Subject: Door closer for refurbishment work

Hello,

We fit out schools and offices and replace tired door closers by the thousand. We want our own surface-mounted hydraulic closer, 200,000 a year, at about €35 each packed.

It must reuse the old holes. On the door these are four M6 screws: two at 38.1 and 63.5 mm right of the pattern's centre and 28.5 mm above it, and two the same distances left and below. The pattern is the same on left- and right-hand doors. Its centre is 229 mm from the hinge and 47 mm below the door's top edge. The frame has two M6 holes, 274 and 325 mm from the hinge and 75 mm above that centre, sometimes 10 mm out sideways. Door and frame are flush; the hinge pin stands 8 mm proud.

The closing moment on the shut door must adjust from 10 N·m or less to at least 45, and arrive at 15 to 25. At the lowest setting, accessibility rules allow 22 N at the handle, 840 mm from the hinge, to open the door to 90°. Doors open to 110°. Fitters want separate settings for closing speed, for the last 10 to 20°, and for a cushion against flung doors that leaves the first 55° free and is fully working by 85°.

The casing may be 350 x 100 x 65 mm at most, with a plain front and no visible screws. Nothing may reach more than 310 mm from the shut door. One fitter holds it overhead, so 6.5 kg is the limit.

It works from -30 to +45 °C, closing within 20 s in the cold without resetting, for 500,000 openings. A 150 N shove on the handle at 90° must not break it or make it leak.

Our maker is a hardware foundry and machine shop. Its honing line does 38.1 mm bores only, and assembly is by hand with small presses, with no matching of pieces.

Regards,
Purchasing, door hardware

The designer's answer:

## What a hand on the handle does inside

The shove sets the strength: 150 N × 0.84 m = 126 N·m at the door. With the arms chosen below, the pinion turns 1.18 times as fast as the door at 90°, so it sees 107 N·m; I use 110. At a pitch radius of 10.5 mm that is 10.5 kN, and over the 1,140 mm² bore it makes 92 bar. Oil spaces are sized for 120 bar. The forearm's line then passes 0.282 m from the hinge, so it pulls with 126 / 0.282 = 447 N; I use 460.

## Getting 45 N·m from a 38.1 mm bore

| Question | Option | Sized for this door | Result |
|---|---|---|---|
| Link to frame | Arm on a slide rail | reaching 200 mm along the rail, leverage when shut is (229 + 200) / 200 = 2.1; my springs would give 23 N·m | loses; also needs new frame holes |
| | Two-piece arm | leverage when shut 277 / 54.5 = 5.1 | chosen |
| Spring drive | Cam and rollers | about 10 mm of lift fits between journal and bore; storing 65 J takes 6.5 kN on average | loses |
| | Rack and pinion | 39 mm stroke at 1.7 kN on average | chosen |
| Spring housing | Longer casting | about 0.3 kg more, and keyways deep in iron | loses |
| | Screwed-on steel tube | 4.5 mm wall | chosen |

The mass limit doesn't call for an aluminium body, and iron can be honed as a running surface without a sleeve.

## Teeth and springs

The pinion has 12 teeth of module 1.75. Module 2 would put the rack's roots 15.2 mm from the axis, but at the edges of the 24 mm wide rack the piston ends at 14.8 mm. So 1.75 stays.

Two springs wound in opposite hands, of 5.3 and 3.6 mm wire, give 22.6 + 10.4 = 33 N/mm. A screw moves their seat by 30 mm:

| Setting | Preload | Moment on shut door, before friction |
|---|---|---|
| Lowest | 1.3 mm, 43 N | 43 × 0.0105 × 5.1 = 2.3 N·m |
| As shipped | 11.8 mm, 389 N | 21 N·m |
| Highest | 31.3 mm, 1,033 N | 55 N·m |

Both springs are 158 mm long when free, held to ±1.5 mm, and their rates to ±5%. Up to 90°, the opening moment peaks at about 13° of door, where the piston has moved 10.2 mm and the leverage is 3.24. There the strongest springs take 33 × 1.05 × (2.8 + 10.2) × 0.0105 × 3.24 = 15.3 N·m at the lowest setting. Springs of 161 mm would take 19 N·m, or 23 N at the handle before friction, and miss the 22 N.

The closer ships with seven turns on the power screw. The weakest springs then give 17 N·m on the shut door; with five turns they would give 12.

The piston lands on the tube's nose after 41.5 mm, at 131° of door. There, at the highest setting, the outer spring is 5.7 mm clear of solid and carries 840 MPa of plain shear.

The power screw has a left-hand thread, so clockwise adds power. Its 20 turns are too many to count, so an eccentric on it rolls a 24-lobed pointer round 25 teeth: 15° per turn, 300° in all. Size 1 lies two turns up, so that doors under the accessibility rules can go below it.

## Three speeds from one piston

The piston has two heads with low-pressure oil between them. A check ball in each head lets oil out to the chambers but not back. The heads cover and uncover ports in the bore:

- **Closing:** the sweep needle governs down to about 15°. Between 16° and 14° the plug-side head opens the latch outlet and covers the sweep inlet.
- **Opening:** the spring-side head starts to cover the free port at 63° and has shut it at 74°. Oil then leaves only past the backcheck needle.

Each needle meters through a 1 mm wide sloping notch, a short orifice that depends little on viscosity. That is what the cold closing time needs. About 9 ml of air between the heads lets the oil expand; air in a pressure chamber would soften the cushion.

The piston is 38.07 mm to h5 in an H6 bore. Any pair has 0.03 to 0.06 mm of play, so nothing is matched.

## Arms that pass over the door

From pinion to shoe the distance grows from 63 mm when shut to 459 mm at 120°. Arms of 241 and 267 mm span that. When shut they reach 279 mm from the door, and at most 26.5 + 241.3 + 12.8 = 281 mm at any forearm length.

By 120° the main arm has turned 213° on the cylinder and crossed the door's top edge. Its crank puts the blade's underside 51.5 mm above the pattern's centre, 4.5 mm over the door. The forearm adjusts from 250 to 310 mm, which covers misplaced frame holes.

## One closer for both hands

The screw pattern looks the same turned by 180°. So the cylinder is turned over for the other hand, and the pinion has a 12.7 mm square at both ends. The cover has two openings, and a blank fills the idle one. One stock item serves the price, as does a moulded cover held by a hidden spring clip.

## Pieces, materials and processes

| Pieces | Material | Process | What it asks of the shape |
|---|---|---|---|
| Body | cast iron | sand cast, bored, honed | 1.5° draft, straight drillings |
| Piston | 16MnCr5 | forged, broached, case hardened, ground | drafted waist, through window |
| Pinion | 16MnCr5 | turned, hobbed, case hardened, ground | 17.85 mm root circle, above the 17.46 mm journals, for the hob |
| Bearing nuts, end plug, spring plug | C10C | cold formed, turned | seal grooves double as thread reliefs on the plugs |
| Spring tube | S355 | turned from tube, broached | relief behind the keyways |
| Springs | spring steel | coiled, ground, shot peened | index above 5 |
| Power screw | 23MnB4 | cold headed, rolled | small collar |
| Spring seat | sintered steel | pressed, tapped | one pressing direction |
| Regulating screws | brass C360 | turned, broached | chip room under the socket |
| Main arm; forearm head | C45; S235 | drop forged, machined | draft, round edges |
| Forearm tube, rod | S235 | sawn from stock, machined | play for the coating |
| Shoe | S355 | progressive die | 1.5 mm bend reliefs |
| Elbow and shoe pins | C10C | cold headed, peened | small heads |
| Cover, blank, pointer | ABS | moulded | even walls, draft |
| Dial, eccentric, shoe bushes | acetal | moulded | draft |
| Cover clip | spring steel | die and multi-slide | open bends |

Bought: needle bearings, shims, O-rings in low-temperature nitrile, expansion plugs, balls, circlips, the elbow bush, washers, the stop pin and screws.

## Order of assembly

1. Plug the body's drillings. Stake the balls into the piston, slide it in, mesh the pinion and screw in both bearing nuts.
2. Build screw, seat and stop pin into the spring plug, and the plug into the tube. Add the springs and screw the tube on in a fixture at lowest power.
3. Fill, close with the end plug, bleed both chambers, draw off 9 ml, and fit needles and circlips.
4. Set the power to size 3, seven turns up from the lowest, then fit dial, pointer and eccentric.
5. Weld the forearm head to its tube, coat the arms, rivet the joints, and fit arm and cover.

## Check against the brief

| Target | Verdict |
|---|---|
| Old holes, both hands, 10 mm error | met; forearm has 16 mm to spare one way, 43 mm the other |
| 10 to 45 N·m; shipped at 15 to 25 | low end met. Before friction: 2.3 to 55; 21, or 17 to 25 over the springs' tolerance. The weakest springs reach 50 at the highest setting. Friction of 15%, as estimated for the handle, leaves them 42, and 14.6 as shipped: both missed. The screw needs two more turns of travel, and the closer must ship at eight turns; then test. Frame holes 10 mm farther from the hinge would leave the weakest springs 41 even so: the buyer must say whether 45 has to hold there |
| 22 N at the handle | to be tested: with springs at the top of their tolerance, 15.3 N·m / 0.84 m = 18.2 N before friction, an estimated 21 N with it. Frame holes 10 mm nearer the hinge make that 19.5 and 22.5 N, a miss: the springs' length tolerance must narrow |
| Opens to 110° | met: 131° |
| Last 10 to 20° set separately | met: about 15° |
| Cushion free to 55°, full by 85° | met: 63° and 74° |
| Casing 350 x 100 x 65 mm, plain front | met: 311 x 89 x 57 mm, and no screws in the cover |
| 310 mm reach | met: 281 mm at most |
| 6.5 kg | estimated 5.8 kg with oil; weigh samples |
| -30 to +45 °C, 20 s | to be tested; sweep from 90 to 15° estimated at 13 s at -35 °C, with the latch on top |
| 500,000 openings | to be tested, after a fatigue sum for the springs: with 1.27 for curvature, the outer one swings from 460 to 1,000 MPa at the highest setting, and the screw's two extra turns add 44 MPa to both |
| 150 N shove | to be tested once the teeth are worked out; the thinnest sealed rings see 12 × 45 / (2 × 3.5) = 77 MPa in the body and 12 × 41 / (2 × 1.5) = 164 MPa in the spring tube |
| €35 | not costed, and open until quotes are in; served by one version for both hands, stock sections and the clipped cover |

Weak spots:

- In the shove the tooth flanks reach an estimated 2,150 MPa, above their endurance limit. This stays open, as the bore leaves no room for coarser teeth: flanks and roots must be worked out against their static limits. If they fail, a relief valve is needed, which isn't in the model yet.
- One screw in a slot holds the forearm's length. Its grip against the 460 N pull has yet to be calculated.
- The closer is no door stop; a separate one is needed.
- The bearing nuts need a thin-walled socket and the tube a collet, so both are factory work.
- At the lowest setting the shut door is barely held, and with the shortest springs not at all: they are 156.5 mm long in a space of 156.7. The fitter adds turns until the door latches, and checks the 22 N where the accessibility rules apply. Whether one setting does both is open: the buyer must say what moment the doors need to latch.

design.py (build123d, millimetres) builds the pieces and their assembly, and ends with product, the parts list, where each made piece names the folder of its shop programs. Its other words: bodies: what moves as one, the first standing still; joins: how the copies of a body hold; joints: a tree, each at 0 in the pose drawn; after: joints that move first; holds_by: the pair that keeps a setting, or hand, or load; flexible: thin and springy; stops: copies that meet at the end of a range; couples: gears, screws, belts and cables; springs: their two ends; order: each copy with the way it comes from, and how far; show: about six seconds of the product at work; stands: false if it is held, hung or bolted down; mounted: what a wall, door or bench holds; comes_out: pulls right out; planet: wheels on a carrier; bends: pressed aside as the other moves; part_of: the larger machine; seat: steadied by a rider; yearly: how many are made in a year; spec: the ratings, loads, sizes and flows of such a product; tolerances: datums, sizes and fits that matter, by piece. Part 1 of 2:

FILE: design.py
"""Heavy-duty surface door closer with a regular arm. The door's face is y = 0 and the pinion stands at x = 0."""
from math import acos, asin, atan2, cos, degrees, dist, hypot, pi, radians, sin, sqrt, tan

from build123d import *


# Cover
COVER_L, COVER_H, COVER_D, COVER_R, COVER_X = 311, 89, 57, 8, -57.5
COVER_WALL, SIDE_DRAFT, END_DRAFT = 2.5, 1, 3
RIB, SADDLE_H, RIBS_X = 1.5, 14, (-180, -89)
CUTOUT, CUTOUT_DRAFT, VEE_DEPTH, VEE_LAND, BLANK_WALL, BLANK_RIM, BLANK_TIGHT = 42, 4, 1, 0.5, COVER_WALL / 2, 2, 0.04
CLIP_X, CLIP_W, CLIP_T, CLIP_R, CLIP_LEAN, CLIP_FLARE = -106, 28, 0.8, 5, 25, 60
CLIP_REACH, CLIP_LIP, CLIP_BITE, CLIP_FREE, POST_D, POST_PITCH = 44.5, 9, 0.2, 3, 4, 26  # each leg is bent CLIP_FREE degrees further than it sits

# Linkage
AXIS_Y, AXIS_Z = -26.5, COVER_H / 2
ARM_L, ARM_ANGLE, FOREARM_Z = 241.3, 6.4, 119
SHOE_X, SHOE_L, SHOE_W, SHOE_T, SHOE_HOLES = -126.5, 69, 19, 3, 50.8
EAR_ROOT, EAR_R, EAR_BEND, PIVOT_X, PIVOT_Y = (-12, 16), 7.5, 2.5, 8.5, -14.5
SHOE_HOLE, SHOE_SINK = 8, 13
EAR_RELIEF = SHOE_T / 2  # a slot at each end of an ear's bend, whose round end lies past the bend
RELIEFS_X = (EAR_ROOT[0] - EAR_RELIEF / 2, EAR_ROOT[1] + EAR_RELIEF / 2)
ELBOW = (ARM_L * sin(radians(ARM_ANGLE)), AXIS_Y - ARM_L * cos(radians(ARM_ANGLE)))
PIVOT = (SHOE_X + PIVOT_X, PIVOT_Y)
FOREARM_L, FOREARM_ANGLE = dist(ELBOW, PIVOT), degrees(atan2(PIVOT[1] - ELBOW[1], PIVOT[0] - ELBOW[0]))

# Mounting template for the pull side: from the door's hinge to the pinion and to the shoe's near end
TO_PINION, TO_SHOE, SWING, LATCH_ANGLE, BACKCHECK_ANGLE = 229, 265, 120, 15, 75
HINGE, FITTED_PIVOT = (TO_PINION, -8), (TO_PINION - TO_SHOE - SHOE_L / 2 + PIVOT_X, PIVOT_Y)
FITTED_L = dist(ELBOW, FITTED_PIVOT)

# Main arm; heights from the hub's parting plane
HUB_Z, HUB_R, HUB_TOP, ARM_W, ARM_T, CRANK_R = 92.5, 15, 4.5, 29, 9, 7
HUB_SPOT, HUB_PILOT, HUB_SQUARE, WASHER_T = 19, 13, 12.78, 3
ARM_PATH = [(4, 0), (14, 0), (22, 8), (34, 8)]
ARM_ROWS = [(*ARM_PATH[-1], ARM_W, ARM_T), (ARM_L - 24, 15, 24, 8), (ARM_L - 13, 17, 18, 8), (ARM_L - 5, 17, 16, 8)]  # x, z, width, thickness
EYE_R, EYE_BOTTOM, EYE_TOP, FORGE_DRAFT, EYE_DRAFT = 12.3, 11.5, 21.6, 5, 3.5

# Forearm; lengths from the elbow
HEAD_R, HEAD_L, HEAD_T, HEAD_PARTING, TANG_L, FACE_STOCK = 12.8, 56, 9.7, -1.5, 10, 1
SLEEVE_W, SLEEVE_H, SLEEVE_WALL, SLEEVE_R, SLEEVE_END = 18, 9, 1.5, 3, 218
HEAD_ROWS = [(0, 22.5, -4.3, 5, 1.2), *((x, SLEEVE_W, -SLEEVE_H / 2, SLEEVE_H / 2, 2.8) for x in (HEAD_L, HEAD_L + TANG_L + 2))]  # x, width, bottom, top, edge
TANG = (SLEEVE_W - 2 * SLEEVE_WALL - 0.2, SLEEVE_H - 2 * SLEEVE_WALL - 0.2, SLEEVE_R - SLEEVE_WALL)
ROD_W, ROD_T, ROD_R, ROD_L, ROD_TAIL, ROD_EYE = 14, 5.5, 2.5, 165, 12, 8
CLAMP_D, CLAMP_L, SLOT_W, SHORTER, LONGER = 5, 6, 5.4, 40, 20
CLAMP_X, ROD_LIFT = FOREARM_L - ROD_L + ROD_TAIL, (SLEEVE_H - ROD_T) / 2 - SLEEVE_WALL
PIN_HEAD, PIN_HEAD_T, PIN_D, PIN_SHANK, PEEN_D, PEEN_T = 16, 2.5, 10, 8, 11, 1.2
BUSH_D, BUSH_L, FLANGE_D, FLANGE_T, ELBOW_GAP = 12, 10, 18, 1, 0.4
SHOE_PIN, SHOE_TAIL, SHOE_PIN_HEAD, SHOE_PEEN, SPACER_D, SPACER_T, SPIGOT_L = 6, 5, 10, 7.5, 12, 3.3, 2.5

# Rack and pinion
MODULE, TEETH, SHIFT, BACKLASH, PRESSURE, ROOT_FILLET = 1.75, 12, 0.35, 0.1, radians(20), 0.6
PITCH_R = MODULE * TEETH / 2
TIP_R, ROOT_R = 12.7, PITCH_R - MODULE * (1.25 - SHIFT)  # the tips are turned down to a wide land
GEAR_END, JOURNAL, LEAD_IN, SHOULDER, PINION_END, SQUARE, CORNERS, PINION_TAP = 13, 17.46, 1.7, 34, 42, 12.7, 16.5, 12
SHIM_T, END_FLOAT = 1, 0.6


def linkage(door):
    """How far each joint has moved when the closer is mounted to the template and the door stands open by so many degrees."""
    pinion = Vector(*HINGE) + (Vector(0, AXIS_Y) - Vector(*HINGE)).rotate(Axis.Z, door)
    span = Vector(*FITTED_PIVOT) - pinion
    bearing = degrees(atan2(span.Y, span.X)) % 360
    corner = lambda near, far: degrees(acos((near**2 + span.length**2 - far**2) / (2 * near * span.length)))
    arm, forearm = bearing + corner(ARM_L, FITTED_L) - 270 - ARM_ANGLE, bearing - corner(FITTED_L, ARM_L) - FOREARM_ANGLE
    return {"pinion": round(door - arm, 1), "elbow": round(forearm - arm, 1), "length": round(FITTED_L - FOREARM_L, 1), "shoe": round(-forearm, 1)}


def stroke(door):
    return PITCH_R * radians(linkage(door)["pinion"])


# Piston, from the pinion's axis
BORE, PISTON_D, PISTON_ENDS, PISTON_EDGE, WAIST, WAIST_T = 38.1, 38.07, (-30.5, 73.5), 0.3, (-24, 66), 24
WINDOW, WINDOW_BACK, WINDOW_R, RACK_Y, GAPS = (-17.5, 55.5), 13.3, 5.5, -PITCH_R - MODULE * SHIFT, range(-2, 10)
GUIDE_D, GUIDE_L, BALL, CAGE_D, CAGE_L, CHECK_D, CHECK_L = 15.8, 5, 4, 5, 5.5, 3, 19
LUG_W, LUG_T, LUG_REACH = 1.5, 1, 0.9
CHECKS = [(PISTON_ENDS[1], 1), (PISTON_ENDS[0] - GUIDE_L, -1)]  # mouth, and the way it faces

# Body, from the crossing of bore and pinion
BORE_ENDS, MOUTH_L, BARREL_R, BACK, FRONT, CAST_DRAFT = {1: 77, -1: -72}, 13.5, 26, -AXIS_Y, -23.5, 1.5
BODY_ENDS = {side: x + side * MOUTH_L for side, x in BORE_ENDS.items()}
BODY_L, BODY_MID = BODY_ENDS[1] - BODY_ENDS[-1], sum(BODY_ENDS.values()) / 2
BLOCK_X, BLOCK_Z, SADDLE_Z, LUG_X, LUG_Z, NECK_Z = 15, 38.5, 32, (29, 73), 38.5, 22
SCREW_HOLE, BODY_SINK = 6.8, 13
MOUNTS = [(s * x, s * 28.5) for s in (1, -1) for x in (38.1, 63.5)]  # 127 x 57 pattern for 1/4 inch or M6 countersunk screws
PORT_THREAD, PORT_PITCH, PORT_L, PORT_SEAL, PORT_RELIEF, RELIEF_W, GROOVE_W = 44, 1.5, 8.5, 45, 44.4, 2.5, 3
NUT_THREAD, NUT_PITCH, NUT_SEAT, NUT_PILOT, NUT_PILOT_END, NUT_SPOT = 27, 1, 30, 28, 26.7, 40

# Oil passages. Each valve has a port into the bore, and behind its seat a gallery of its own with further ports.
# The piston's plug-side head shuts the sweep's inlet with its face just after its back has opened the latch's outlet.
VALVE_Z, CHAMBER_Y, PORT_D, PORT_DEPTH = 29, -1.5, 2.5, 27
GALLERY_PLUG, PORT_PLUG, PLUG_SINK = (7, 7.5), (4, 4), 1  # diameter and length of each plug, and how far under the face it lies
LONG_GALLERY, SHORT_GALLERY = (13.5, 5.6, GALLERY_PLUG), (4.5, 3.3, PORT_PLUG)  # y, diameter, plug
SWEEP_X, LATCH_X, BACKCHECK_X, RETURN_X = 25.5, 75, -70, -21
SWEEP_INLET = round(PISTON_ENDS[1] - stroke(LATCH_ANGLE) - PORT_D / 2)
LATCH_OUTLET = round(WAIST[1] - stroke(LATCH_ANGLE) + PORT_D / 2)
OPEN_X = round(PISTON_ENDS[0] + PISTON_EDGE - stroke(BACKCHECK_ANGLE) + PORT_D / 2)
VALVES = {"sweep": (SWEEP_X, -VALVE_Z), "latch": (LATCH_X, -VALVE_Z), "backcheck": (BACKCHECK_X, VALVE_Z)}
GALLERIES = {"sweep": (1, SWEEP_X, *LONG_GALLERY), "latch": (1, LATCH_OUTLET, *SHORT_GALLERY), "backcheck": (-1, RETURN_X, *LONG_GALLERY)}  # the end it is drilled from, and to where
PORTS = [*((x, CHAMBER_Y) for x, _ in VALVES.values()), (LATCH_OUTLET, SHORT_GALLERY[0]), *((x, LONG_GALLERY[0]) for x in (SWEEP_INLET, OPEN_X, RETURN_X))]
VALVE_MOUTH, VALVE_MOUTH_L, VALVE_LEAD, VALVE_BORE, VALVE_BORE_L = 10, 7.3, 9.2, 8, 14
VALVE_THREAD, VALVE_PITCH, VALVE_TAP_L, VALVE_SEAT, SEAT_Y = 6, 0.75, 20.5, 4, 0.5
KEEPER_D, KEEPER_AT, KEEPER_T = 10.4, 3.5, 1  # a circlip, not a staked mouth, keeps each regulating screw in

# Regulating screw, from its seat
NEEDLE_D, NEEDLE_L, NOTCH_W, NOTCH_ANGLE, VALVE_THREAD_Z, VALVE_NECK = 3.97, 2.5, 1, 30, (4.7, 9.7), 4.6
VALVE_HEAD, VALVE_HEAD_Z, VALVE_GROOVE, VALVE_GROOVE_Z, VALVE_FLANGE, VALVE_FLANGE_T = 7.9, (11.2, 19), 5.6, (12, 14.1), 9.8, 1
VALVE_KEY, VALVE_KEY_L, VALVE_PILOT = 2.5, 3, 2.6
VALVE_OPEN = {"sweep": 200, "latch": 360, "backcheck": 540}  # degrees off the seat, as shipped

# Bearing nut, from the bore's axis
NUT_NOSE, NUT_NOSE_D, NUT_THREAD_Z, NUT_GROOVE_END, NUT_SPIGOT, NUT_TOP, NUT_HEX = GEAR_END + SHIM_T + END_FLOAT / 2, 25.6, 19.5, 28.8, 27.99, 33.5, 30
BEARING_D, BEARING_W, BEARING_SEAT, BEARING_Z, NUT_BORE, SEAL_D, SEAL_Z = 22.23, 12.7, 22.21, NUT_NOSE + 0.5, 17.7, 21.7, (28.7, 31.9)

# Plugs, spring tube and power adjustment
TUBE_D, TUBE_BORE, TUBE_L, TUBE_EDGE, PORT_GROOVE, PLUG_D, PLUG_L, PLUG_KEY, PLUG_KEY_L = 45, 36, 129.5, 0.2, 41.8, 44.9, 15, 19, 9
CAP_THREAD, CAP_THREAD_L, CAP_GROOVE, CAP_SEAL, CAP_IN, CAP_L = 40, 6, 37.8, 41, 10, 12
CAP_RECESS, CAP_RECESS_L, GLAND_D, GLAND_L, SPANNER_D, SPANNER_L, SPANNER_R = 21, 4.7, 13.3, 2.7, 4, 4, 14.5
SNAP_D, SNAP_L = 44, 2.5
POWER_D, POWER_PITCH, COLLAR_D, COLLAR_T, STEM_L, POWER_KEY, THRUST_T = 10, 1.5, 18, 3, 13.8, 4, 2  # left-hand thread: clockwise adds power
TIP_D, TIP_L, STOP_D, STOP_L, KNURL_D, KNURL_L = 8, 5.5, 3, 14, 9, 4.5
SEAT_D, SEAT_T, SEAT_L, SEAT_SINK = 35.4, 4, 12, 13
SEAT_KEYS, KEYWAYS, KEYWAY_L, KEYWAY_RELIEF, LAND_L = (37.4, 6), (37.8, 6.6), 46, 39, 15  # keys and keyways: across both, and wide
SIZE_TURNS = (2, 4, 7, 10, 15, 20)  # of the power screw from its lowest setting, for sizes 1 to 6
POWER_TRAVEL, POWER_SET, SPRING_FREE = SIZE_TURNS[-1] * POWER_PITCH, SIZE_TURNS[2] * POWER_PITCH, 158  # shipped at size 3; the springs' free length is held to 1.5 mm and their rates to 5%
SPRINGS = {"Outer spring": (5.3, 35.2, 13), "Inner spring": (3.6, 23.6, 20)}  # wire, outside, active coils; they are wound in opposite hands
CAP_X = BORE_ENDS[-1] - TUBE_L + CAP_IN
COLLAR_X = CAP_X - CAP_RECESS_L + THRUST_T + COLLAR_T
SPRING_X = COLLAR_X + POWER_SET + SEAT_T
SPRING_L = PISTON_ENDS[0] - SPRING_X

# Power dial, from the spring plug's face. An eccentric rolls the pointer round the dial's teeth, back by one lobe at each turn of the screw.
DIAL_WALL, DIAL_FLOOR, DIAL_TOP, DIAL_SKIRT, DIAL_HOLE = 1.5, 1.2, 3.4, 4.2, 16
LOBES, RING_R, TOOTH_R, THROW, DIAL_PLAY = 24, 18.5, 1.2, 0.6, 0.15
POINTER_T, ECCENTRIC_D, ECCENTRIC_Z, ECCENTRIC_FLANGE = 2.1, 14, (0.3, 3.5, 4.5), 18

FROM_BELOW = (Align.CENTER, Align.CENTER, Align.MIN)


def turned(*outline):
    """The solid of revolution about z of an outline of (diameter, z)."""
    with BuildPart() as p:
        with BuildSketch(Plane.XZ):
            Polygon(*[(d / 2, z) for d, z in outline], align=None)
        revolve(axis=Axis.Z)
    return p.part


def ring(bore, outside, z0, z1):
    return turned((bore, z0), (outside, z0), (outside, z1), (bore, z1))


def point(d):
    """The length of a 140 degree drill point."""
    return d / 2 * tan(radians(20))


def drilled(d, depth):
    return turned((0, 3), (d, 3), (d, -depth), (0, -depth - point(d)))


def plug_seat(d, length):
    return drilled(d, length + PLUG_SINK)


def facing(at, way):
    """A place whose z axis points that way."""
    return Plane(at, x_dir=(0, 1, 0) if way[0] else (1, 0, 0), z_dir=way).location


def port_mouth(x, y):
    side = -1 if x > 0 else 1
    return facing((x, y, side * (BLOCK_Z - abs(y) * tan(radians(CAST_DRAFT)))), (0, 0, side))


def gallery_mouth(name):
    side, _, y, *_ = GALLERIES[name]
    return facing((BODY_ENDS[side], y, -side * VALVE_Z), (side, 0, 0))


CHAMBER_D = VALVE_THREAD - VALVE_PITCH
CHAMBER_L = SEAT_Y - FRONT - point(CHAMBER_D - VALVE_SEAT)
MOUTH = [(PORT_THREAD, PORT_L), (PORT_SEAL, PORT_L), (PORT_SEAL, MOUTH_L - 1.4), (PORT_SEAL + 1, MOUTH_L)]  # seal bore and its lead-in, from the bore's end


def body_casting(stock=0):
    """The body's outside, parted through the bore; stock lies on the back and both ends."""
    end = BODY_ENDS[1] + 10
    half = [(-end, BLOCK_Z), (-BLOCK_X, BLOCK_Z), (-BLOCK_X, SADDLE_Z), (LUG_X[0], SADDLE_Z), (LUG_X[0], LUG_Z), (LUG_X[1], LUG_Z), (LUG_X[1], NECK_Z), (end, NECK_Z)]
    with BuildPart() as p:
        with BuildSketch(Plane.XZ) as outline:
            Polygon(*half, *[(-x, -z) for x, z in half], align=None)
            fillet(outline.vertices(), 3)
        extrude(dir=(0, -1, 0), amount=-FRONT, taper=CAST_DRAFT)
        extrude(outline.sketch, dir=(0, 1, 0), amount=BACK + stock, taper=CAST_DRAFT)
        Cylinder(BARREL_R, 2 * end, rotation=(0, 90, 0))
        with Locations((BODY_MID, 0, 0)):
            Box(BODY_L + 2 * stock, 100, 100, mode=Mode.INTERSECT)
    return p.part


def make_body():
    port = [(BORE, -0.5), (BORE + 1, 0), (PORT_RELIEF, 0), (PORT_RELIEF, RELIEF_W), (PORT_THREAD, RELIEF_W), *MOUTH, (0, MOUTH_L)]
    cross = [(NUT_THREAD, NUT_PILOT_END), (NUT_PILOT, NUT_PILOT_END), (NUT_PILOT, NUT_SEAT - 0.4), (NUT_PILOT + 0.8, NUT_SEAT), (NUT_SPOT, NUT_SEAT), (NUT_SPOT, BLOCK_Z + 1), (0, BLOCK_Z + 1)]
    with BuildPart() as p:
        add(body_casting())
        add(turned(*[(d, BORE_ENDS[-1] - x) for d, x in port[::-1]], *[(d, BORE_ENDS[1] + x) for d, x in port]), rotation=(0, 90, 0), mode=Mode.SUBTRACT)
        add(turned(*[(d, -z) for d, z in cross[::-1]], *cross), mode=Mode.SUBTRACT)
        with Locations(*[facing((x, FRONT, z), (0, -1, 0)) for x, z in MOUNTS]):
            CounterSinkHole(SCREW_HOLE / 2, BODY_SINK / 2, BACK - FRONT + 1, 90)
        with Locations(*[port_mouth(x, y) for x, y in PORTS]):
            add([drilled(PORT_D, PORT_DEPTH), plug_seat(*PORT_PLUG)], mode=Mode.SUBTRACT)
        for name, (side, end, y, d, plug) in GALLERIES.items():
            x, z = VALVES[name]
            with Locations(gallery_mouth(name)):
                add([drilled(d, abs(BODY_ENDS[side] - end)), plug_seat(*plug)], mode=Mode.SUBTRACT)
            with Locations(facing((x, FRONT, z), (0, -1, 0))):  # the circlip's groove lies in a wider mouth, ahead of the seal's lead-in
                add([ring(0, VALVE_MOUTH, -VALVE_MOUTH_L, 0), ring(0, KEEPER_D, -KEEPER_AT, KEEPER_T + 0.1 - KEEPER_AT), ring(0, VALVE_THREAD, -VALVE_TAP_L, 0),
                     drilled(CHAMBER_D, CHAMBER_L), drilled(VALVE_SEAT, y - FRONT)], mode=Mode.SUBTRACT)
            with Locations(facing((x, FRONT + VALVE_MOUTH_L, z), (0, -1, 0))):
                CounterSinkHole(VALVE_BORE / 2, VALVE_LEAD / 2, VALVE_BORE_L - VALVE_MOUTH_L, 60)
    return p.part


def waist_dies():
    """What the forging dies press out of the piston above and below its waist."""
    with BuildPart() as p:
        with BuildSketch(Plane.XZ) as s:
            with Locations((sum(WAIST) / 2, WAIST_T / 2)):
                Trapezoid(WAIST[1] - WAIST[0], 15, 90 + FORGE_DRAFT, align=(Align.CENTER, Align.MIN))
            fillet(s.vertices().group_by(Axis.Y)[0], 3)
        extrude(amount=BORE, both=True)
        mirror(about=Plane.XY)
    return p.part


def rack_outline():
    """The tooth gaps of the rack, joined inside the window; a pinion tooth stands in one when the door is shut."""
    flank = [(pi * MODULE / 4 + BACKLASH / 2 + h * MODULE * tan(PRESSURE), RACK_Y + h * MODULE) for h in (1.2, -1.25)]
    gap = [*((-w, y) for w, y in flank), *flank[::-1]]
    teeth = [(PITCH_R * radians(ARM_ANGLE) + k * pi * MODULE + w, y) for k in GAPS for w, y in gap]
    with BuildSketch() as s:
        Polygon(*teeth, (teeth[-1][0], 0), (teeth[0][0], 0), align=None)
        fillet(s.vertices().group_by(Axis.Y)[0], ROOT_FILLET)
    return s.sketch


def make_piston(staked=True):
    """Two heads and a waist with the rack. A ball in each head lets oil out of the waist, and none back."""
    (x0, x1), face = PISTON_ENDS, PISTON_D - 2 * PISTON_EDGE
    with BuildPart() as p:
        add(turned((0, x0 - GUIDE_L), (GUIDE_D - 2, x0 - GUIDE_L), (GUIDE_D, x0 - GUIDE_L + 1), (GUIDE_D, x0 - 0.4), (GUIDE_D + 0.8, x0),
                   (face, x0), (PISTON_D, x0 + PISTON_EDGE), (PISTON_D, x1 - PISTON_EDGE), (face, x1), (0, x1)), rotation=(0, 90, 0))
        add(waist_dies(), mode=Mode.SUBTRACT)
        with BuildSketch():
            with Locations((WINDOW[0], RACK_Y + MODULE)):
                RectangleRounded(WINDOW[1] - WINDOW[0], WINDOW_BACK - RACK_Y - MODULE, WINDOW_R, align=Align.MIN)
            add(rack_outline())
        extrude(amount=BORE, both=True, mode=Mode.SUBTRACT)
        with Locations(*[facing((x, 0, 0), (way, 0, 0)) for x, way in CHECKS]):
            add([drilled(CAGE_D, CAGE_L), drilled(CHECK_D, CHECK_L)], mode=Mode.SUBTRACT)
            if staked:  # three lugs keep each ball in
                with Locations((0, 0, -LUG_T / 2)), PolarLocations(CAGE_D / 2 - LUG_REACH / 2 + 0.1, 3):
                    Box(LUG_REACH + 0.2, LUG_W, LUG_T)
                with PolarLocations(CAGE_D / 2 + 1.2, 3):
                    Box(LUG_T, LUG_W, 2 * LUG_REACH, mode=Mode.SUBTRACT)
    return p.part

def make_pinion():
    base = PITCH_R * cos(PRESSURE)
    involute = lambda a: tan(a) - a
    half = lambda r: (pi / 2 + 2 * SHIFT * tan(PRESSURE) - BACKLASH / MODULE) / TEETH + involute(PRESSURE) - involute(acos(min(base / r, 1)))
    flank = lambda s: [(r * cos(half(r)), s * r * sin(half(r))) for r in (ROOT_R - 0.2, base, (base + TIP_R) / 2, TIP_R)]
    end = [(JOURNAL, SHOULDER - LEAD_IN), (CORNERS, SHOULDER), (CORNERS, PINION_END - 1), (CORNERS - 2, PINION_END), (0, PINION_END)]  # the cone leads the shaft seal on
    with BuildSketch() as tooth:
        with BuildLine():
            left, right = flank(1), flank(-1)
            Polyline(left[1], left[0], right[0], right[1])
            for arc in (left[1:], right[1:], (left[-1], (TIP_R, 0), right[-1])):
                ThreePointArc(*arc)
        make_face()
    with BuildPart() as p:
        with BuildSketch() as gear:
            Circle(ROOT_R)
            with PolarLocations(0, TEETH):
                add(tooth.sketch)
            fillet(gear.vertices().filter_by(lambda v: hypot(v.X, v.Y) < ROOT_R + 0.01), ROOT_FILLET)
        extrude(amount=GEAR_END, both=True)
        add(turned(*[(d, -z) for d, z in end[::-1]], *end))
        for way in (1, -1):
            with BuildSketch(Plane((0, 0, way * SHOULDER), z_dir=(0, 0, way))):
                Circle(JOURNAL)
                Rectangle(SQUARE, SQUARE, mode=Mode.SUBTRACT)  # 1/2 inch drive square
            extrude(amount=PINION_END, mode=Mode.SUBTRACT)
            with Locations(facing((0, 0, way * PINION_END), (0, 0, way))):
                add([drilled(5, PINION_TAP + 3), ring(0, 6, -PINION_TAP, 0)], mode=Mode.SUBTRACT)  # M6
    return p.part


def make_bearing_nut():
    floor, corners = BEARING_Z + BEARING_W, NUT_HEX / cos(pi / 6)
    with BuildPart() as p:
        with BuildSketch(Plane.XY.offset(NUT_SEAT)):
            RegularPolygon(corners / 2, 6)
        extrude(amount=NUT_TOP - NUT_SEAT)
        add(turned((0, NUT_NOSE), (NUT_NOSE_D, NUT_NOSE), (NUT_NOSE_D, NUT_THREAD_Z), (NUT_THREAD, NUT_THREAD_Z + 0.7), (NUT_THREAD, NUT_PILOT_END), (NUT_NOSE_D, NUT_PILOT_END),
                   (NUT_NOSE_D, NUT_GROOVE_END), (NUT_SPIGOT, NUT_GROOVE_END), (NUT_SPIGOT, NUT_SEAT), (0, NUT_SEAT)))
        add(turned((0, NUT_NOSE), (BEARING_SEAT + 0.6, NUT_NOSE), (BEARING_SEAT, NUT_NOSE + 0.6), (BEARING_SEAT, floor), (NUT_BORE, floor), (NUT_BORE, NUT_TOP), (0, NUT_TOP)), mode=Mode.SUBTRACT)
        add(ring(0, SEAL_D, *SEAL_Z), mode=Mode.SUBTRACT)
    return p.part


def threaded_nose(thread, length, groove):
    """A chamfered thread, and the O-ring groove that is its relief."""
    return [(thread - 2, 0), (thread, 1), (thread, length), (groove, length), (groove, length + GROOVE_W)]


def make_end_plug():
    with BuildPart() as p:
        add(turned((0, 0), *threaded_nose(PORT_THREAD, PORT_L, PORT_GROOVE), (PLUG_D, PORT_L + GROOVE_W), (PLUG_D, PLUG_L), (0, PLUG_L)))
        with BuildSketch(Plane.XY.offset(PLUG_L)):
            RegularPolygon(PLUG_KEY / 2, 6, major_radius=False)
        extrude(amount=-PLUG_KEY_L, mode=Mode.SUBTRACT)
    return p.part


def make_spring_tube():
    """Its nose is narrower than the bore, and is the piston's stop."""
    seal, thread, keys = TUBE_L - CAP_IN + CAP_THREAD_L, TUBE_L - CAP_IN, TUBE_L - KEYWAY_L
    with BuildPart() as p:
        add(turned((TUBE_BORE, TUBE_EDGE), (TUBE_BORE + 2 * TUBE_EDGE, 0), *threaded_nose(PORT_THREAD, PORT_L, PORT_GROOVE), (PLUG_D, PORT_L + GROOVE_W), (PLUG_D, LAND_L), (TUBE_D, LAND_L),
                   (TUBE_D, TUBE_L - SNAP_L), (SNAP_D, TUBE_L - SNAP_L), (SNAP_D, TUBE_L),
                   (CAP_SEAL + 0.8, TUBE_L), (CAP_SEAL, TUBE_L - 0.8), (CAP_SEAL, seal), (CAP_THREAD, seal), (CAP_THREAD, thread),
                   (CAP_THREAD + 0.4, thread), (CAP_THREAD + 0.4, thread - GROOVE_W), (TUBE_BORE, thread - GROOVE_W)))
        add(ring(0, KEYWAY_RELIEF, keys - GROOVE_W, keys), mode=Mode.SUBTRACT)
        with Locations((0, 0, keys)):
            Box(*KEYWAYS, KEYWAY_L, align=FROM_BELOW, mode=Mode.SUBTRACT)
    return p.part


def make_spring_plug():
    gland = CAP_RECESS_L + GLAND_L
    with BuildPart() as p:
        add(turned((CAP_RECESS, 0), *threaded_nose(CAP_THREAD, CAP_THREAD_L, CAP_GROOVE), (CAP_SEAL - 0.1, CAP_THREAD_L + GROOVE_W), (CAP_SEAL - 0.1, CAP_IN), (TUBE_D, CAP_IN),
                   (TUBE_D, CAP_L - 0.6), (TUBE_D - 1.2, CAP_L), (POWER_D + 0.2, CAP_L), (POWER_D + 0.2, gland), (GLAND_D, gland), (GLAND_D, CAP_RECESS_L), (CAP_RECESS, CAP_RECESS_L)))
        with Locations((0, 0, CAP_L)), PolarLocations(SPANNER_R, 2):
            add(drilled(SPANNER_D, SPANNER_L), mode=Mode.SUBTRACT)  # for a face spanner
    return p.part


def make_power_screw():
    end, tail = POWER_TRAVEL + SEAT_L, -COLLAR_T - STEM_L
    with BuildPart() as p:
        add(turned((0, tail), (KNURL_D - 0.8, tail), (KNURL_D, tail + 0.4), (KNURL_D, tail + KNURL_L), (POWER_D - 0.5, tail + KNURL_L), (POWER_D, tail + KNURL_L + 0.5),
                   (POWER_D, -COLLAR_T), (COLLAR_D, -COLLAR_T), (COLLAR_D, 0), (POWER_D - 1, 0), (POWER_D - 1, POWER_PITCH),
                   (POWER_D, POWER_PITCH), (POWER_D, end - 1), (TIP_D, end - 1), (TIP_D, end + TIP_L), (0, end + TIP_L)))
        with Locations(facing((0, 0, end + STOP_D / 2), (1, 0, 0))):
            Hole(STOP_D / 2)
        with BuildSketch(Plane.XY.offset(tail)):
            RegularPolygon(POWER_KEY / 2, 6, major_radius=False)  # 4 mm hex key
        extrude(amount=POWER_KEY, mode=Mode.SUBTRACT)
    return p.part


def make_spring_seat():
    """Its two keys run in the tube's keyways, so that it can't turn with the power screw."""
    with BuildPart() as p:
        Cylinder(SEAT_D / 2, SEAT_T, align=FROM_BELOW)
        Box(*SEAT_KEYS, SEAT_T, align=FROM_BELOW)
        Cylinder(GUIDE_D / 2, SEAT_L, align=FROM_BELOW)
        with Locations(Rot(180, 0, 0)):
            CounterSinkHole(POWER_D / 2, SEAT_SINK / 2, SEAT_L, 90)
    return p.part


def make_spring(wire, outside, coils):
    with BuildPart() as p:
        add(ring(outside - 2 * wire, outside, 0, SPRING_L))
    return p.part


def make_regulating_screw():
    """It shuts on its shoulder, and meters through a sloping notch: a short, sharp orifice, whose flow depends little on the oil's viscosity."""
    (t0, t1), (h0, h1), flange = VALVE_THREAD_Z, VALVE_HEAD_Z, VALVE_HEAD_Z[1] - VALVE_FLANGE_T
    shoulder = [(d, (d - VALVE_SEAT) / 2) for d in (NEEDLE_D, VALVE_NECK)]
    with BuildPart() as p:
        add(turned((0, -NEEDLE_L), (NEEDLE_D - 0.6, -NEEDLE_L), (NEEDLE_D, 0.3 - NEEDLE_L), *shoulder, (VALVE_NECK, t0), (VALVE_THREAD, t0 + 0.7), (VALVE_THREAD, t1), (VALVE_NECK, t1), (VALVE_NECK, h0),
                   (VALVE_HEAD - 0.4, h0), (VALVE_HEAD, h0 + 0.2), (VALVE_HEAD, flange), (VALVE_FLANGE, flange), (VALVE_FLANGE, h1), (0, h1)))
        add(ring(VALVE_GROOVE, VALVE_BORE, *VALVE_GROOVE_Z), mode=Mode.SUBTRACT)
        with BuildSketch(), Locations((VALVE_SEAT / 2, 0)):
            SlotOverall(VALVE_SEAT, NOTCH_W, align=(Align.MIN, Align.CENTER))
        extrude(amount=2 * NEEDLE_L, dir=(-sin(radians(NOTCH_ANGLE)), 0, -cos(radians(NOTCH_ANGLE))), mode=Mode.SUBTRACT)
        add(Pos(0, 0, h1) * drilled(VALVE_PILOT, VALVE_KEY_L + 0.8), mode=Mode.SUBTRACT)
        with BuildSketch(Plane.XY.offset(h1)):
            RegularPolygon(VALVE_KEY / 2, 6, major_radius=False)  # 2.5 mm hex key
        extrude(amount=-VALVE_KEY_L, mode=Mode.SUBTRACT)
    return p.part


def make_power_dial():
    """A cap that snaps over the spring plug, with a ring of teeth round the pointer and a tick for each size."""
    outside, lip, hollow = TUBE_D + 2 * DIAL_WALL, CAP_IN - CAP_L, (2 * (RING_R + DIAL_WALL), DIAL_TOP - DIAL_WALL)
    with BuildPart() as p:
        add(turned((DIAL_HOLE, 0), (hollow[0], 0), hollow, (TUBE_D + 0.1, hollow[1]), (TUBE_D + 0.1, lip - 0.05), (SNAP_D + 0.2, lip - 0.1), (SNAP_D + 0.2, lip - 0.8), (TUBE_D + 0.2, -DIAL_SKIRT),
                   (outside + 0.2, -DIAL_SKIRT), (outside, DIAL_TOP - 0.5), (outside - 1, DIAL_TOP), (2 * RING_R, DIAL_TOP), (2 * RING_R, DIAL_FLOOR), (DIAL_HOLE, DIAL_FLOOR)))
        with Locations((0, 0, DIAL_FLOOR)), PolarLocations(RING_R, LOBES + 1):
            Cylinder(TOOTH_R, DIAL_TOP - DIAL_FLOOR, align=FROM_BELOW)
        for size, turns in enumerate(SIZE_TURNS):  # the ticks grow with the size
            with Locations(Rot(0, 0, (turns - SIZE_TURNS[2]) * 360 / LOBES) * Pos(RING_R + 2.6, 0, DIAL_TOP)):
                Box(3.6, 0.8 + 0.3 * size, 0.6, mode=Mode.SUBTRACT)
        with PolarLocations(SPANNER_R, 2):  # pegs in the plug's spanner holes
            add(ring(0, SPANNER_D - 0.6, -2, 0))
    return p.part


def make_pointer():
    """A cycloidal wheel with an arrow: its edge keeps clear of the path that the dial's teeth take round it."""
    ray = lambda length, angle: Vector(length, 0).rotate(Axis.Z, angle)
    edge = lambda a: ray(RING_R, a) - ray(THROW, (LOBES + 1) * a) - (ray(RING_R, a) - ray(THROW * (LOBES + 1), (LOBES + 1) * a)).normalized() * (TOOTH_R + DIAL_PLAY)
    with BuildPart() as p:
        with BuildSketch():
            with BuildLine():
                for lobe in range(LOBES):
                    Spline(*[edge((lobe + k / 16) * 360 / LOBES) for k in range(17)])
            make_face()
            Circle(ECCENTRIC_D / 2 + 0.1, mode=Mode.SUBTRACT)
        extrude(amount=POINTER_T)
        with BuildSketch(Plane.XY.offset(POINTER_T)):
            Polygon((10, -2.5), (15.5, 0), (10, 2.5), align=None)
        extrude(amount=-0.5, mode=Mode.SUBTRACT)
    return p.part


def make_dial_eccentric():
    z0, z1, z2 = ECCENTRIC_Z
    with BuildPart() as p:
        with Locations((THROW, 0)):
            add(ring(0, ECCENTRIC_D, z0, z1))
        add(ring(0, ECCENTRIC_FLANGE, z1, z2))
        Hole((KNURL_D - 0.1) / 2)  # pressed onto the power screw's knurl
    return p.part


def boss(radius, z0, z1, draft, edge):
    """A round forged boss, widest at its parting plane z = 0."""
    slope = 2 * tan(radians(draft))
    with BuildPart() as p:
        add(turned((0, z0), (2 * radius + slope * z0, z0), (2 * radius, 0), (2 * radius - slope * z1, z1), (0, z1)))
        for rim, r in zip((0, -1), edge):
            fillet(p.edges().filter_by(GeomType.CIRCLE).sort_by(Axis.Z)[rim], r)
    return p.part


def crank():
    with BuildLine(Plane.XZ) as path:
        FilletPolyline(*ARM_PATH, radius=CRANK_R)
    return path.wire()


HUB_BOTTOM, EYE_MID = AXIS_Z + SHOULDER - HUB_Z, ARM_ROWS[-1][1]


def arm_forging():
    """The main arm before it is cut; stock lies on both faces of the hub and on top of the eye."""
    with BuildPart() as p:
        with BuildSketch(Plane.YZ.offset(ARM_PATH[0][0])):
            SlotOverall(ARM_W, ARM_T)
        sweep(path=crank())
        for x, z, width, thickness in ARM_ROWS:
            with BuildSketch(Plane.YZ.offset(x)), Locations((0, z)):
                SlotOverall(width, thickness)
        loft(ruled=True)
        add(boss(HUB_R, HUB_BOTTOM - FACE_STOCK, HUB_TOP + FACE_STOCK, FORGE_DRAFT, (2, 2)))
        add(Pos(ARM_L, 0, EYE_MID) * boss(EYE_R, EYE_BOTTOM - EYE_MID, EYE_TOP + FACE_STOCK - EYE_MID, EYE_DRAFT, (3, 1.5)))
    return p.part


def make_main_arm():
    with BuildPart() as p:
        add(arm_forging())
        add([ring(0, 2 * HUB_R, HUB_BOTTOM - 2, HUB_BOTTOM), ring(0, HUB_SPOT, HUB_TOP, HUB_TOP + 5), Pos(ARM_L, 0) * ring(0, 2 * EYE_R + 2, EYE_TOP, EYE_TOP + 2)], mode=Mode.SUBTRACT)
        Hole(HUB_PILOT / 2)
        Box(HUB_SQUARE, HUB_SQUARE, 50, mode=Mode.SUBTRACT)  # 1/2 inch drive square
        with Locations((ARM_L, 0, EYE_TOP)):
            Hole(PIN_SHANK / 2 + 0.05)
    return p.part


def head_forging():
    """The forearm head before it is cut: the eye with stock on both faces, the taper, and a stub for the tang."""
    bottom = -SLEEVE_H / 2 - HEAD_PARTING
    with BuildPart() as p:
        for x, width, z0, z1, edge in HEAD_ROWS:
            with BuildSketch(Plane.YZ.offset(x)) as s:
                half = [(width / 2, z0), (width / 2, HEAD_PARTING), (width / 2 - (z1 - HEAD_PARTING) * tan(radians(EYE_DRAFT)), z1)]
                Polygon(*half, *[(-y, z) for y, z in half[::-1]], align=None)
                fillet(s.vertices().filter_by(lambda v: abs(v.Y - HEAD_PARTING) > 1), edge)
        loft(ruled=True)
        add(Pos(0, 0, HEAD_PARTING) * boss(HEAD_R, bottom - FACE_STOCK, bottom + HEAD_T + FACE_STOCK, EYE_DRAFT, (1.5, 2.5)))
    return p.part


def make_forearm_head():
    bottom = -SLEEVE_H / 2
    with BuildPart() as p:
        add(head_forging())
        split(bisect_by=Plane.YZ.offset(HEAD_L), keep=Keep.BOTTOM)
        with BuildSketch(Plane.YZ.offset(HEAD_L)):
            RectangleRounded(*TANG)  # tang
        extrude(amount=TANG_L)
        add([ring(0, 2 * HEAD_R + 2, z, z + 2) for z in (bottom - 2, bottom + HEAD_T)], mode=Mode.SUBTRACT)
        with Locations(facing((0, 0, bottom), (0, 0, -1))):
            CounterBoreHole(BUSH_D / 2, FLANGE_D / 2 + 0.5, FLANGE_T - ELBOW_GAP)
    return p.part


def make_forearm_tube():
    with BuildPart() as p:
        with BuildSketch(Plane.YZ.offset(HEAD_L)):
            RectangleRounded(SLEEVE_W, SLEEVE_H, SLEEVE_R)
            RectangleRounded(SLEEVE_W - 2 * SLEEVE_WALL, SLEEVE_H - 2 * SLEEVE_WALL, SLEEVE_R - SLEEVE_WALL, mode=Mode.SUBTRACT)
        extrude(amount=SLEEVE_END - HEAD_L)
        with BuildSketch(), Locations((CLAMP_X + (LONGER - SHORTER) / 2, 0)):
            SlotCenterToCenter(SHORTER + LONGER + CLAMP_D - SLOT_W, SLOT_W)  # for the clamp screw
        extrude(amount=SLEEVE_H, mode=Mode.SUBTRACT)
    return p.part


def make_rod():
    with BuildPart() as p:
        with BuildSketch(Plane.YZ.offset(-ROD_L)):
            RectangleRounded(ROD_W, ROD_T, ROD_R)
        extrude(amount=ROD_L + ROD_W)
        with BuildSketch():
            Rectangle(ROD_W, 2 * ROD_W, align=(Align.MIN, Align.CENTER))
            Circle(ROD_EYE, mode=Mode.SUBTRACT)
        extrude(amount=ROD_T, both=True, mode=Mode.SUBTRACT)
        Hole(ROD_EYE / 2)
        with Locations((ROD_TAIL - ROD_L, 0)):
            Hole(CLAMP_D / 2)  # M5
    return p.part


def ear_outline():
    """An ear beyond its bend, as (x, distance from the frame): it leans toward the pivot."""
    (left, right), start, out = EAR_ROOT, SHOE_T + EAR_BEND, -PIVOT_Y
    run, rise = PIVOT_X - left, out - start - 1
    lean = atan2(rise, run) + asin(EAR_R / hypot(rise, run))
    return [(left, start), (right, start), (right, out), (PIVOT_X, out + EAR_R), (PIVOT_X - EAR_R * sin(lean), out + EAR_R * cos(lean)), (left, start + 1)]


def make_shoe():
    """The base lies on z = 0, and the ears are folded up from it between their reliefs."""
    bend, ear, root = SHOE_T + EAR_BEND, ear_outline(), EAR_ROOT[1] - EAR_ROOT[0]
    with BuildPart() as p:
        with BuildSketch():
            SlotOverall(SHOE_L, SHOE_W)
            with Locations((sum(EAR_ROOT) / 2, 0)), GridLocations(0, SHOE_W, 1, 2):
                Rectangle(root, 2 * bend, mode=Mode.SUBTRACT)
            with Locations(*[(x, 0) for x in RELIEFS_X]), GridLocations(0, SHOE_W, 1, 2):
                SlotCenterToCenter(2 * bend, EAR_RELIEF, rotation=90, mode=Mode.SUBTRACT)
        extrude(amount=SHOE_T)
        with BuildSketch(Plane.YZ.offset(EAR_ROOT[0])), Locations((SHOE_W / 2 - bend, bend)):
            Circle(bend)
            Circle(EAR_BEND, mode=Mode.SUBTRACT)
            Rectangle(bend, bend, align=(Align.MIN, Align.MAX), mode=Mode.INTERSECT)
        extrude(amount=root)
        with BuildSketch(Plane.XZ.offset(-SHOE_W / 2)):
            with BuildLine():
                Polyline(*ear[4:], *ear[:3])
                ThreePointArc(*ear[2:5])
            make_face()
        extrude(amount=SHOE_T)
        mirror(about=Plane.XZ)
        for d, way in ((SHOE_PIN, -1), (SHOE_TAIL, 1)):
            with BuildSketch(Plane.XZ), Locations((PIVOT_X, -PIVOT_Y)):
                Circle(d / 2 + 0.1)
            extrude(amount=way * SHOE_W, mode=Mode.SUBTRACT)
        with Locations((0, 0, SHOE_T)), GridLocations(SHOE_HOLES, 0, 2, 1):
            CounterSinkHole(SHOE_HOLE / 2, SHOE_SINK / 2, SHOE_T, 90)  # for 1/4 inch or M6 countersunk screws
    return p.part


ELBOW_PIN = dict(head=(PIN_HEAD, PIN_HEAD_T), shoulder=(PIN_D, HEAD_T + 2 * ELBOW_GAP), shank=(PIN_SHANK, EYE_TOP - EYE_BOTTOM), peen=(PEEN_D, PEEN_T))
PIVOT_PIN = dict(head=(SHOE_PIN_HEAD, 1.5), shoulder=(SHOE_PIN, SHOE_W - SHOE_T), shank=(SHOE_TAIL, SHOE_T), peen=(SHOE_PEEN, PEEN_T))


def pin_outline(head, shoulder, shank, peen):
    """A shoulder rivet, with its shoulder at z = 0; each step is (diameter, length)."""
    top, tail = shoulder[1] + head[1], -shank[1] - peen[1]
    return [(0, top), (head[0] - 1.2, top), (head[0], top - 0.6), (head[0], shoulder[1]), (shoulder[0], shoulder[1]), (shoulder[0], 0), (shank[0], 0),
            (shank[0], -shank[1]), (peen[0], -shank[1]), (peen[0], tail + 0.8), (peen[0] - 2.5, tail), (0, tail)]


def make_elbow_pin():
    with BuildPart() as p:
        add(turned(*pin_outline(**ELBOW_PIN)))
    return p.part


def make_shoe_pin():
    with BuildPart() as p:
        add(turned(*pin_outline(**PIVOT_PIN)))
    return p.part


def make_shoe_bush():
    with BuildPart() as p:
        add(turned((SHOE_PIN + 0.2, -SPIGOT_L), (ROD_EYE - 0.4, -SPIGOT_L), (ROD_EYE - 0.1, 0.4 - SPIGOT_L), (ROD_EYE - 0.1, 0), (SPACER_D, 0), (SPACER_D, SPACER_T), (SHOE_PIN + 0.2, SPACER_T)))
    return p.part

def cover_block(inset):
    """The cover's outside, or what lies so far within it. Its rim is on z = 0."""
    depth = COVER_D - inset
    with BuildPart() as p:
        for z in (0, depth):
            with BuildSketch(Plane.XY.offset(z)):
                Rectangle(COVER_L - 2 * (inset + z * tan(radians(END_DRAFT))), COVER_H - 2 * (inset + z * tan(radians(SIDE_DRAFT))))
        loft(ruled=True)
        fillet(p.edges().filter_by(lambda e: e.center().Z > 1), COVER_R - inset)
    return p.part


def cutout(outside, inside, foot, tight=0):
    """The way for the arm's hub through a long wall, with a V groove round it. z runs into the wall, and y from the rim."""
    lean = radians(CUTOUT_DRAFT)
    with BuildPart() as p:
        for z, vee in ((outside, 0), (VEE_LAND, 0), (COVER_WALL / 2, VEE_DEPTH), (COVER_WALL - VEE_LAND, 0), (inside, 0)):
            r = CUTOUT / 2 + vee + tight
            x, y, half = r * cos(lean), r * sin(lean) - AXIS_Y, r / cos(lean) - (AXIS_Y + foot) * tan(lean)
            with BuildSketch(Plane.XY.offset(z)):
                with BuildLine():
                    Polyline((-x, y), (-half, foot), (half, foot), (x, y))
                    ThreePointArc((x, y), (0, r - AXIS_Y), (-x, y))
                make_face()
        loft(ruled=True)
    return p.part


def make_cover_blank():
    """Wedges into the opening that the arm doesn't use, on a door of either hand, and is hollowed for the pinion's end"""
    with BuildPart() as p:
        add(cutout(0, COVER_WALL, 0.1, BLANK_TIGHT))
        with BuildSketch(Plane.XY.offset(BLANK_WALL)):
            SlotCenterToCenter(-2 * AXIS_Y, CUTOUT - 2 * BLANK_RIM, rotation=90)
        extrude(amount=COVER_WALL, mode=Mode.SUBTRACT)
    return p.part


WALLS = [Pos(-COVER_X, 0) * Rot(0, 0, turn) * Pos(0, COVER_H / 2) * Rot(90 + SIDE_DRAFT, 0, 0) for turn in (0, 180)]
CLIP_Z = COVER_D - COVER_WALL


def saddle(x):
    with BuildPart() as p:
        with BuildSketch(Plane((x, 0, CLIP_Z + 1))):
            Rectangle(RIB, COVER_H)
        extrude(amount=-SADDLE_H, taper=0.6)
        with Locations((x, 0, -AXIS_Y)):
            Cylinder(TUBE_D / 2 + 0.3, 10, rotation=(0, 90, 0), mode=Mode.SUBTRACT)
    return p.part


def make_cover(staked=True):
    with BuildPart() as p:
        add(cover_block(0))
        add(cover_block(COVER_WALL), mode=Mode.SUBTRACT)
        with Locations(*WALLS):
            add(cutout(-1, COVER_WALL + 1, -1), mode=Mode.SUBTRACT)
        for x in RIBS_X:  # saddles on the spring tube
            add(saddle(x - COVER_X) & cover_block(1))
        with Locations((CLIP_X - COVER_X, 0, CLIP_Z)), GridLocations(0, POST_PITCH, 1, 2):  # studs for the clip
            add(ring(0, POST_D, -CLIP_T - (1 if staked else 2.25), 0))
            if staked:
                add(ring(0, 1.5 * POST_D, -CLIP_T - 1, -CLIP_T))
    return p.part


def clip_path():
    """Corners of one half of the clip's middle line, as (across, height): each leg leans in behind the spring tube."""
    lean, flare, rise = radians(CLIP_LEAN), radians(CLIP_FLARE - CLIP_LEAN), CLIP_Z + AXIS_Y - CLIP_T / 2
    foot = (TUBE_D / 2 + CLIP_T / 2 - CLIP_BITE) / cos(lean) + rise * tan(lean)
    throat = (foot - CLIP_REACH * sin(lean), CLIP_T / 2 + CLIP_REACH * cos(lean))
    return [(foot, CLIP_T / 2), throat, (throat[0] + CLIP_LIP * sin(flare), throat[1] + CLIP_LIP * cos(flare))]


def make_cover_clip():
    with BuildPart() as p:
        with BuildSketch(Plane.YZ):
            with BuildLine():
                FilletPolyline(*[(-y, z) for y, z in clip_path()[::-1]], *clip_path(), radius=CLIP_R + CLIP_T / 2)
            trace(line_width=CLIP_T)
        extrude(amount=CLIP_W / 2, both=True)
        with GridLocations(0, POST_PITCH, 1, 2):
            Cylinder(POST_D / 2 + 0.1, 5, mode=Mode.SUBTRACT)
    return p.part


def make_o_ring(bore, cord):
    return Torus((bore + cord) / 2, cord / 2)


def make_button_screw(d, length, head, height, key):
    with BuildPart() as p:
        with BuildSketch(Plane.XZ):
            with BuildLine():
                Polyline((0.6 * key, height), (0, height), (0, -length), (d / 2, -length), (d / 2, 0), (head / 2, 0), (head / 2, 0.4))
                RadiusArc((head / 2, 0.4), (0.6 * key, height), -0.55 * head)
            make_face()
        revolve(axis=Axis.Z)
        with BuildSketch(Plane.XY.offset(height)):
            RegularPolygon(key / 2, 6, major_radius=False)
        extrude(amount=-0.6 * height, mode=Mode.SUBTRACT)
    return p.part


def make_split_ring(bore, outside, thickness, gap):
    with BuildPart() as p:
        add(ring(bore, outside, 0, thickness))
        Box(outside, gap, thickness, align=(Align.MIN, Align.CENTER, Align.MIN), mode=Mode.SUBTRACT)
    return p.part


def make_expander(d, length):
    """A passage plug as set: a ball driven into a ribbed sleeve, which it spreads in the hole"""
    with BuildPart() as p:
        add(turned((0, -length), (d + 0.01, -length), (d + 0.01, 0), (0.7 * d, 0), (0.7 * d, -d / 2), (0, -d / 2)))
        with Locations((0, 0, -d / 2)):
            Sphere(0.4 * d)
    return p.part


O_RINGS = {"Port seal": (41, 2), "Spring plug seal": (37, 2), "Nut seal": (25, 1.5), "Shaft seal": (17, 2.5), "Stem seal": (9.5, 2), "Valve seal": (5.5, 1.5)}  # low-temperature nitrile
AXIS = Pos(0, AXIS_Y, AXIS_Z)
along = lambda x, way: AXIS * facing((x, 0, 0), (way, 0, 0))
BALL_DEPTH = CAGE_L + point(CAGE_D - CHECK_D) - sqrt(BALL**2 - CHECK_D**2) / 2
CHECK_LIFT = BALL_DEPTH - LUG_T - sqrt(BALL**2 - (CAGE_D - 2 * LUG_REACH) ** 2) / 2

if __name__ == "__main__":
    seal = {name: make_o_ring(*size) for name, size in O_RINGS.items()}
    nut, valve, bush, ball = make_bearing_nut(), make_regulating_screw(), make_shoe_bush(), Sphere(BALL / 2)
    nuts, ports = [AXIS, AXIS * Rot(180, 0, 0)], [along(x, side) for side, x in BORE_ENDS.items()]
    valves = [AXIS * facing((x, SEAT_Y - VALVE_PITCH * VALVE_OPEN[name] / 360, z), (0, -1, 0)) for name, (x, z) in VALVES.items()]
    cap, cover = along(CAP_X, -1), Pos(COVER_X, 0, AXIS_Z) * Rot(90, 0, 0)
    arm = Pos(0, AXIS_Y, HUB_Z) * Rot(0, 0, ARM_ANGLE - 90)
    forearm = Pos(*ELBOW, FOREARM_Z) * Rot(0, 0, FOREARM_ANGLE)
    rod = forearm * Pos(FOREARM_L, 0, ROD_LIFT)
    assembly = Compound(children=[
        AXIS * make_body(),  # Body-1
        *[AXIS * at * Pos(0, 0, -PLUG_SINK) * make_expander(*PORT_PLUG) for at in (*(port_mouth(x, y) for x, y in PORTS), gallery_mouth("latch"))],  # Port plug
        *[AXIS * gallery_mouth(name) * Pos(0, 0, -PLUG_SINK) * make_expander(*GALLERY_PLUG) for name in ("sweep", "backcheck")],  # Gallery plug
        AXIS * make_piston(),  # Piston-1
        *[along(x - way * BALL_DEPTH, way) * ball for x, way in CHECKS],  # Check ball
        AXIS * Rot(0, 0, ARM_ANGLE) * make_pinion(),  # Pinion-1
        *[at * Pos(0, 0, NUT_NOSE - SHIM_T) * ring(18, 25, 0, SHIM_T) for at in nuts],  # Pinion washer
        *[at * nut for at in nuts],  # Bearing nut
        *[at * Pos(0, 0, BEARING_Z) * ring(JOURNAL + 0.04, BEARING_D, 0, BEARING_W) for at in nuts],  # Needle bearing
        *[at * Pos(0, 0, sum(SEAL_Z) / 2) * seal["Shaft seal"] for at in nuts],  # Shaft seal
        *[at * Pos(0, 0, (NUT_PILOT_END + NUT_GROOVE_END) / 2) * seal["Nut seal"] for at in nuts],  # Nut seal
        ports[0] * make_end_plug(),  # End plug-1
        ports[1] * make_spring_tube(),  # Spring tube-1
        *[at * Pos(0, 0, PORT_L + GROOVE_W / 2) * seal["Port seal"] for at in ports],  # Port seal
        cap * make_spring_plug(),  # Spring plug-1
        cap * Pos(0, 0, CAP_THREAD_L + GROOVE_W / 2) * seal["Spring plug seal"],  # Spring plug seal-1
        cap * Pos(0, 0, CAP_RECESS_L + GLAND_L / 2) * seal["Stem seal"],  # Stem seal-1
        cap * Pos(0, 0, CAP_RECESS_L - THRUST_T) * ring(10.5, 20, 0, THRUST_T),  # Thrust washer-1
        along(COLLAR_X, 1) * make_power_screw(),  # Power screw-1
        along(COLLAR_X + POWER_SET, 1) * make_spring_seat(),  # Spring seat-1
        AXIS * facing((COLLAR_X + POWER_TRAVEL + SEAT_L + STOP_D / 2, -STOP_L / 2, 0), (0, 1, 0)) * make_split_ring(1.8, STOP_D + 0.02, STOP_L, 0.3),  # Stop pin-1
        along(SPRING_X, 1) * make_spring(*SPRINGS["Outer spring"]),  # Outer spring-1
        along(SPRING_X, 1) * make_spring(*SPRINGS["Inner spring"]),  # Inner spring-1
        cap * Pos(0, 0, CAP_L) * make_power_dial(),  # Power dial-1
        cap * Pos(THROW, 0, CAP_L + DIAL_FLOOR + 0.1) * make_pointer(),  # Pointer-1
        cap * Pos(0, 0, CAP_L) * make_dial_eccentric(),  # Dial eccentric-1
        *[at * valve for at in valves],  # Regulating screw
        *[at * Pos(0, 0, sum(VALVE_GROOVE_Z) / 2) * seal["Valve seal"] for at in valves],  # Valve seal
        *[AXIS * facing((x, FRONT + KEEPER_AT, z), (0, -1, 0)) * make_split_ring(7.6, KEEPER_D, KEEPER_T, 1.5) for x, z in VALVES.values()],  # Valve circlip
        arm * make_main_arm(),  # Main arm-1
        arm * Pos(0, 0, HUB_TOP) * ring(6.4, 17, 0, WASHER_T),  # Shaft washer-1
        arm * Pos(0, 0, HUB_TOP + WASHER_T) * make_button_screw(6, 20, 10.5, 3.3, 4),  # Shaft screw, thread lock-1
        arm * Pos(ARM_L, 0, EYE_TOP) * make_elbow_pin(),  # Elbow pin-1
        Pos(*ELBOW, HUB_Z + EYE_TOP) * (ring(PIN_D + 0.08, BUSH_D + 0.04, 0, BUSH_L) + ring(BUSH_D, FLANGE_D, 0, FLANGE_T)),  # Elbow bush-1
        forearm * make_forearm_head(),  # Forearm head-1
        forearm * make_forearm_tube(),  # Forearm tube-1
        forearm * Pos(CLAMP_X, 0, SLEEVE_H / 2) * (make_button_screw(CLAMP_D, CLAMP_L, 9.5, 2.75, 3) + turned((0, 0), (11.8, 0), (11.8, 0.3), (8, 1), (0, 1))),  # Clamp screw, thread lock-1
        rod * make_rod(),  # Rod-1
        *[rod * Rot(turn, 0, 0) * Pos(0, 0, ROD_T / 2) * bush for turn in (0, 180)],  # Shoe bush
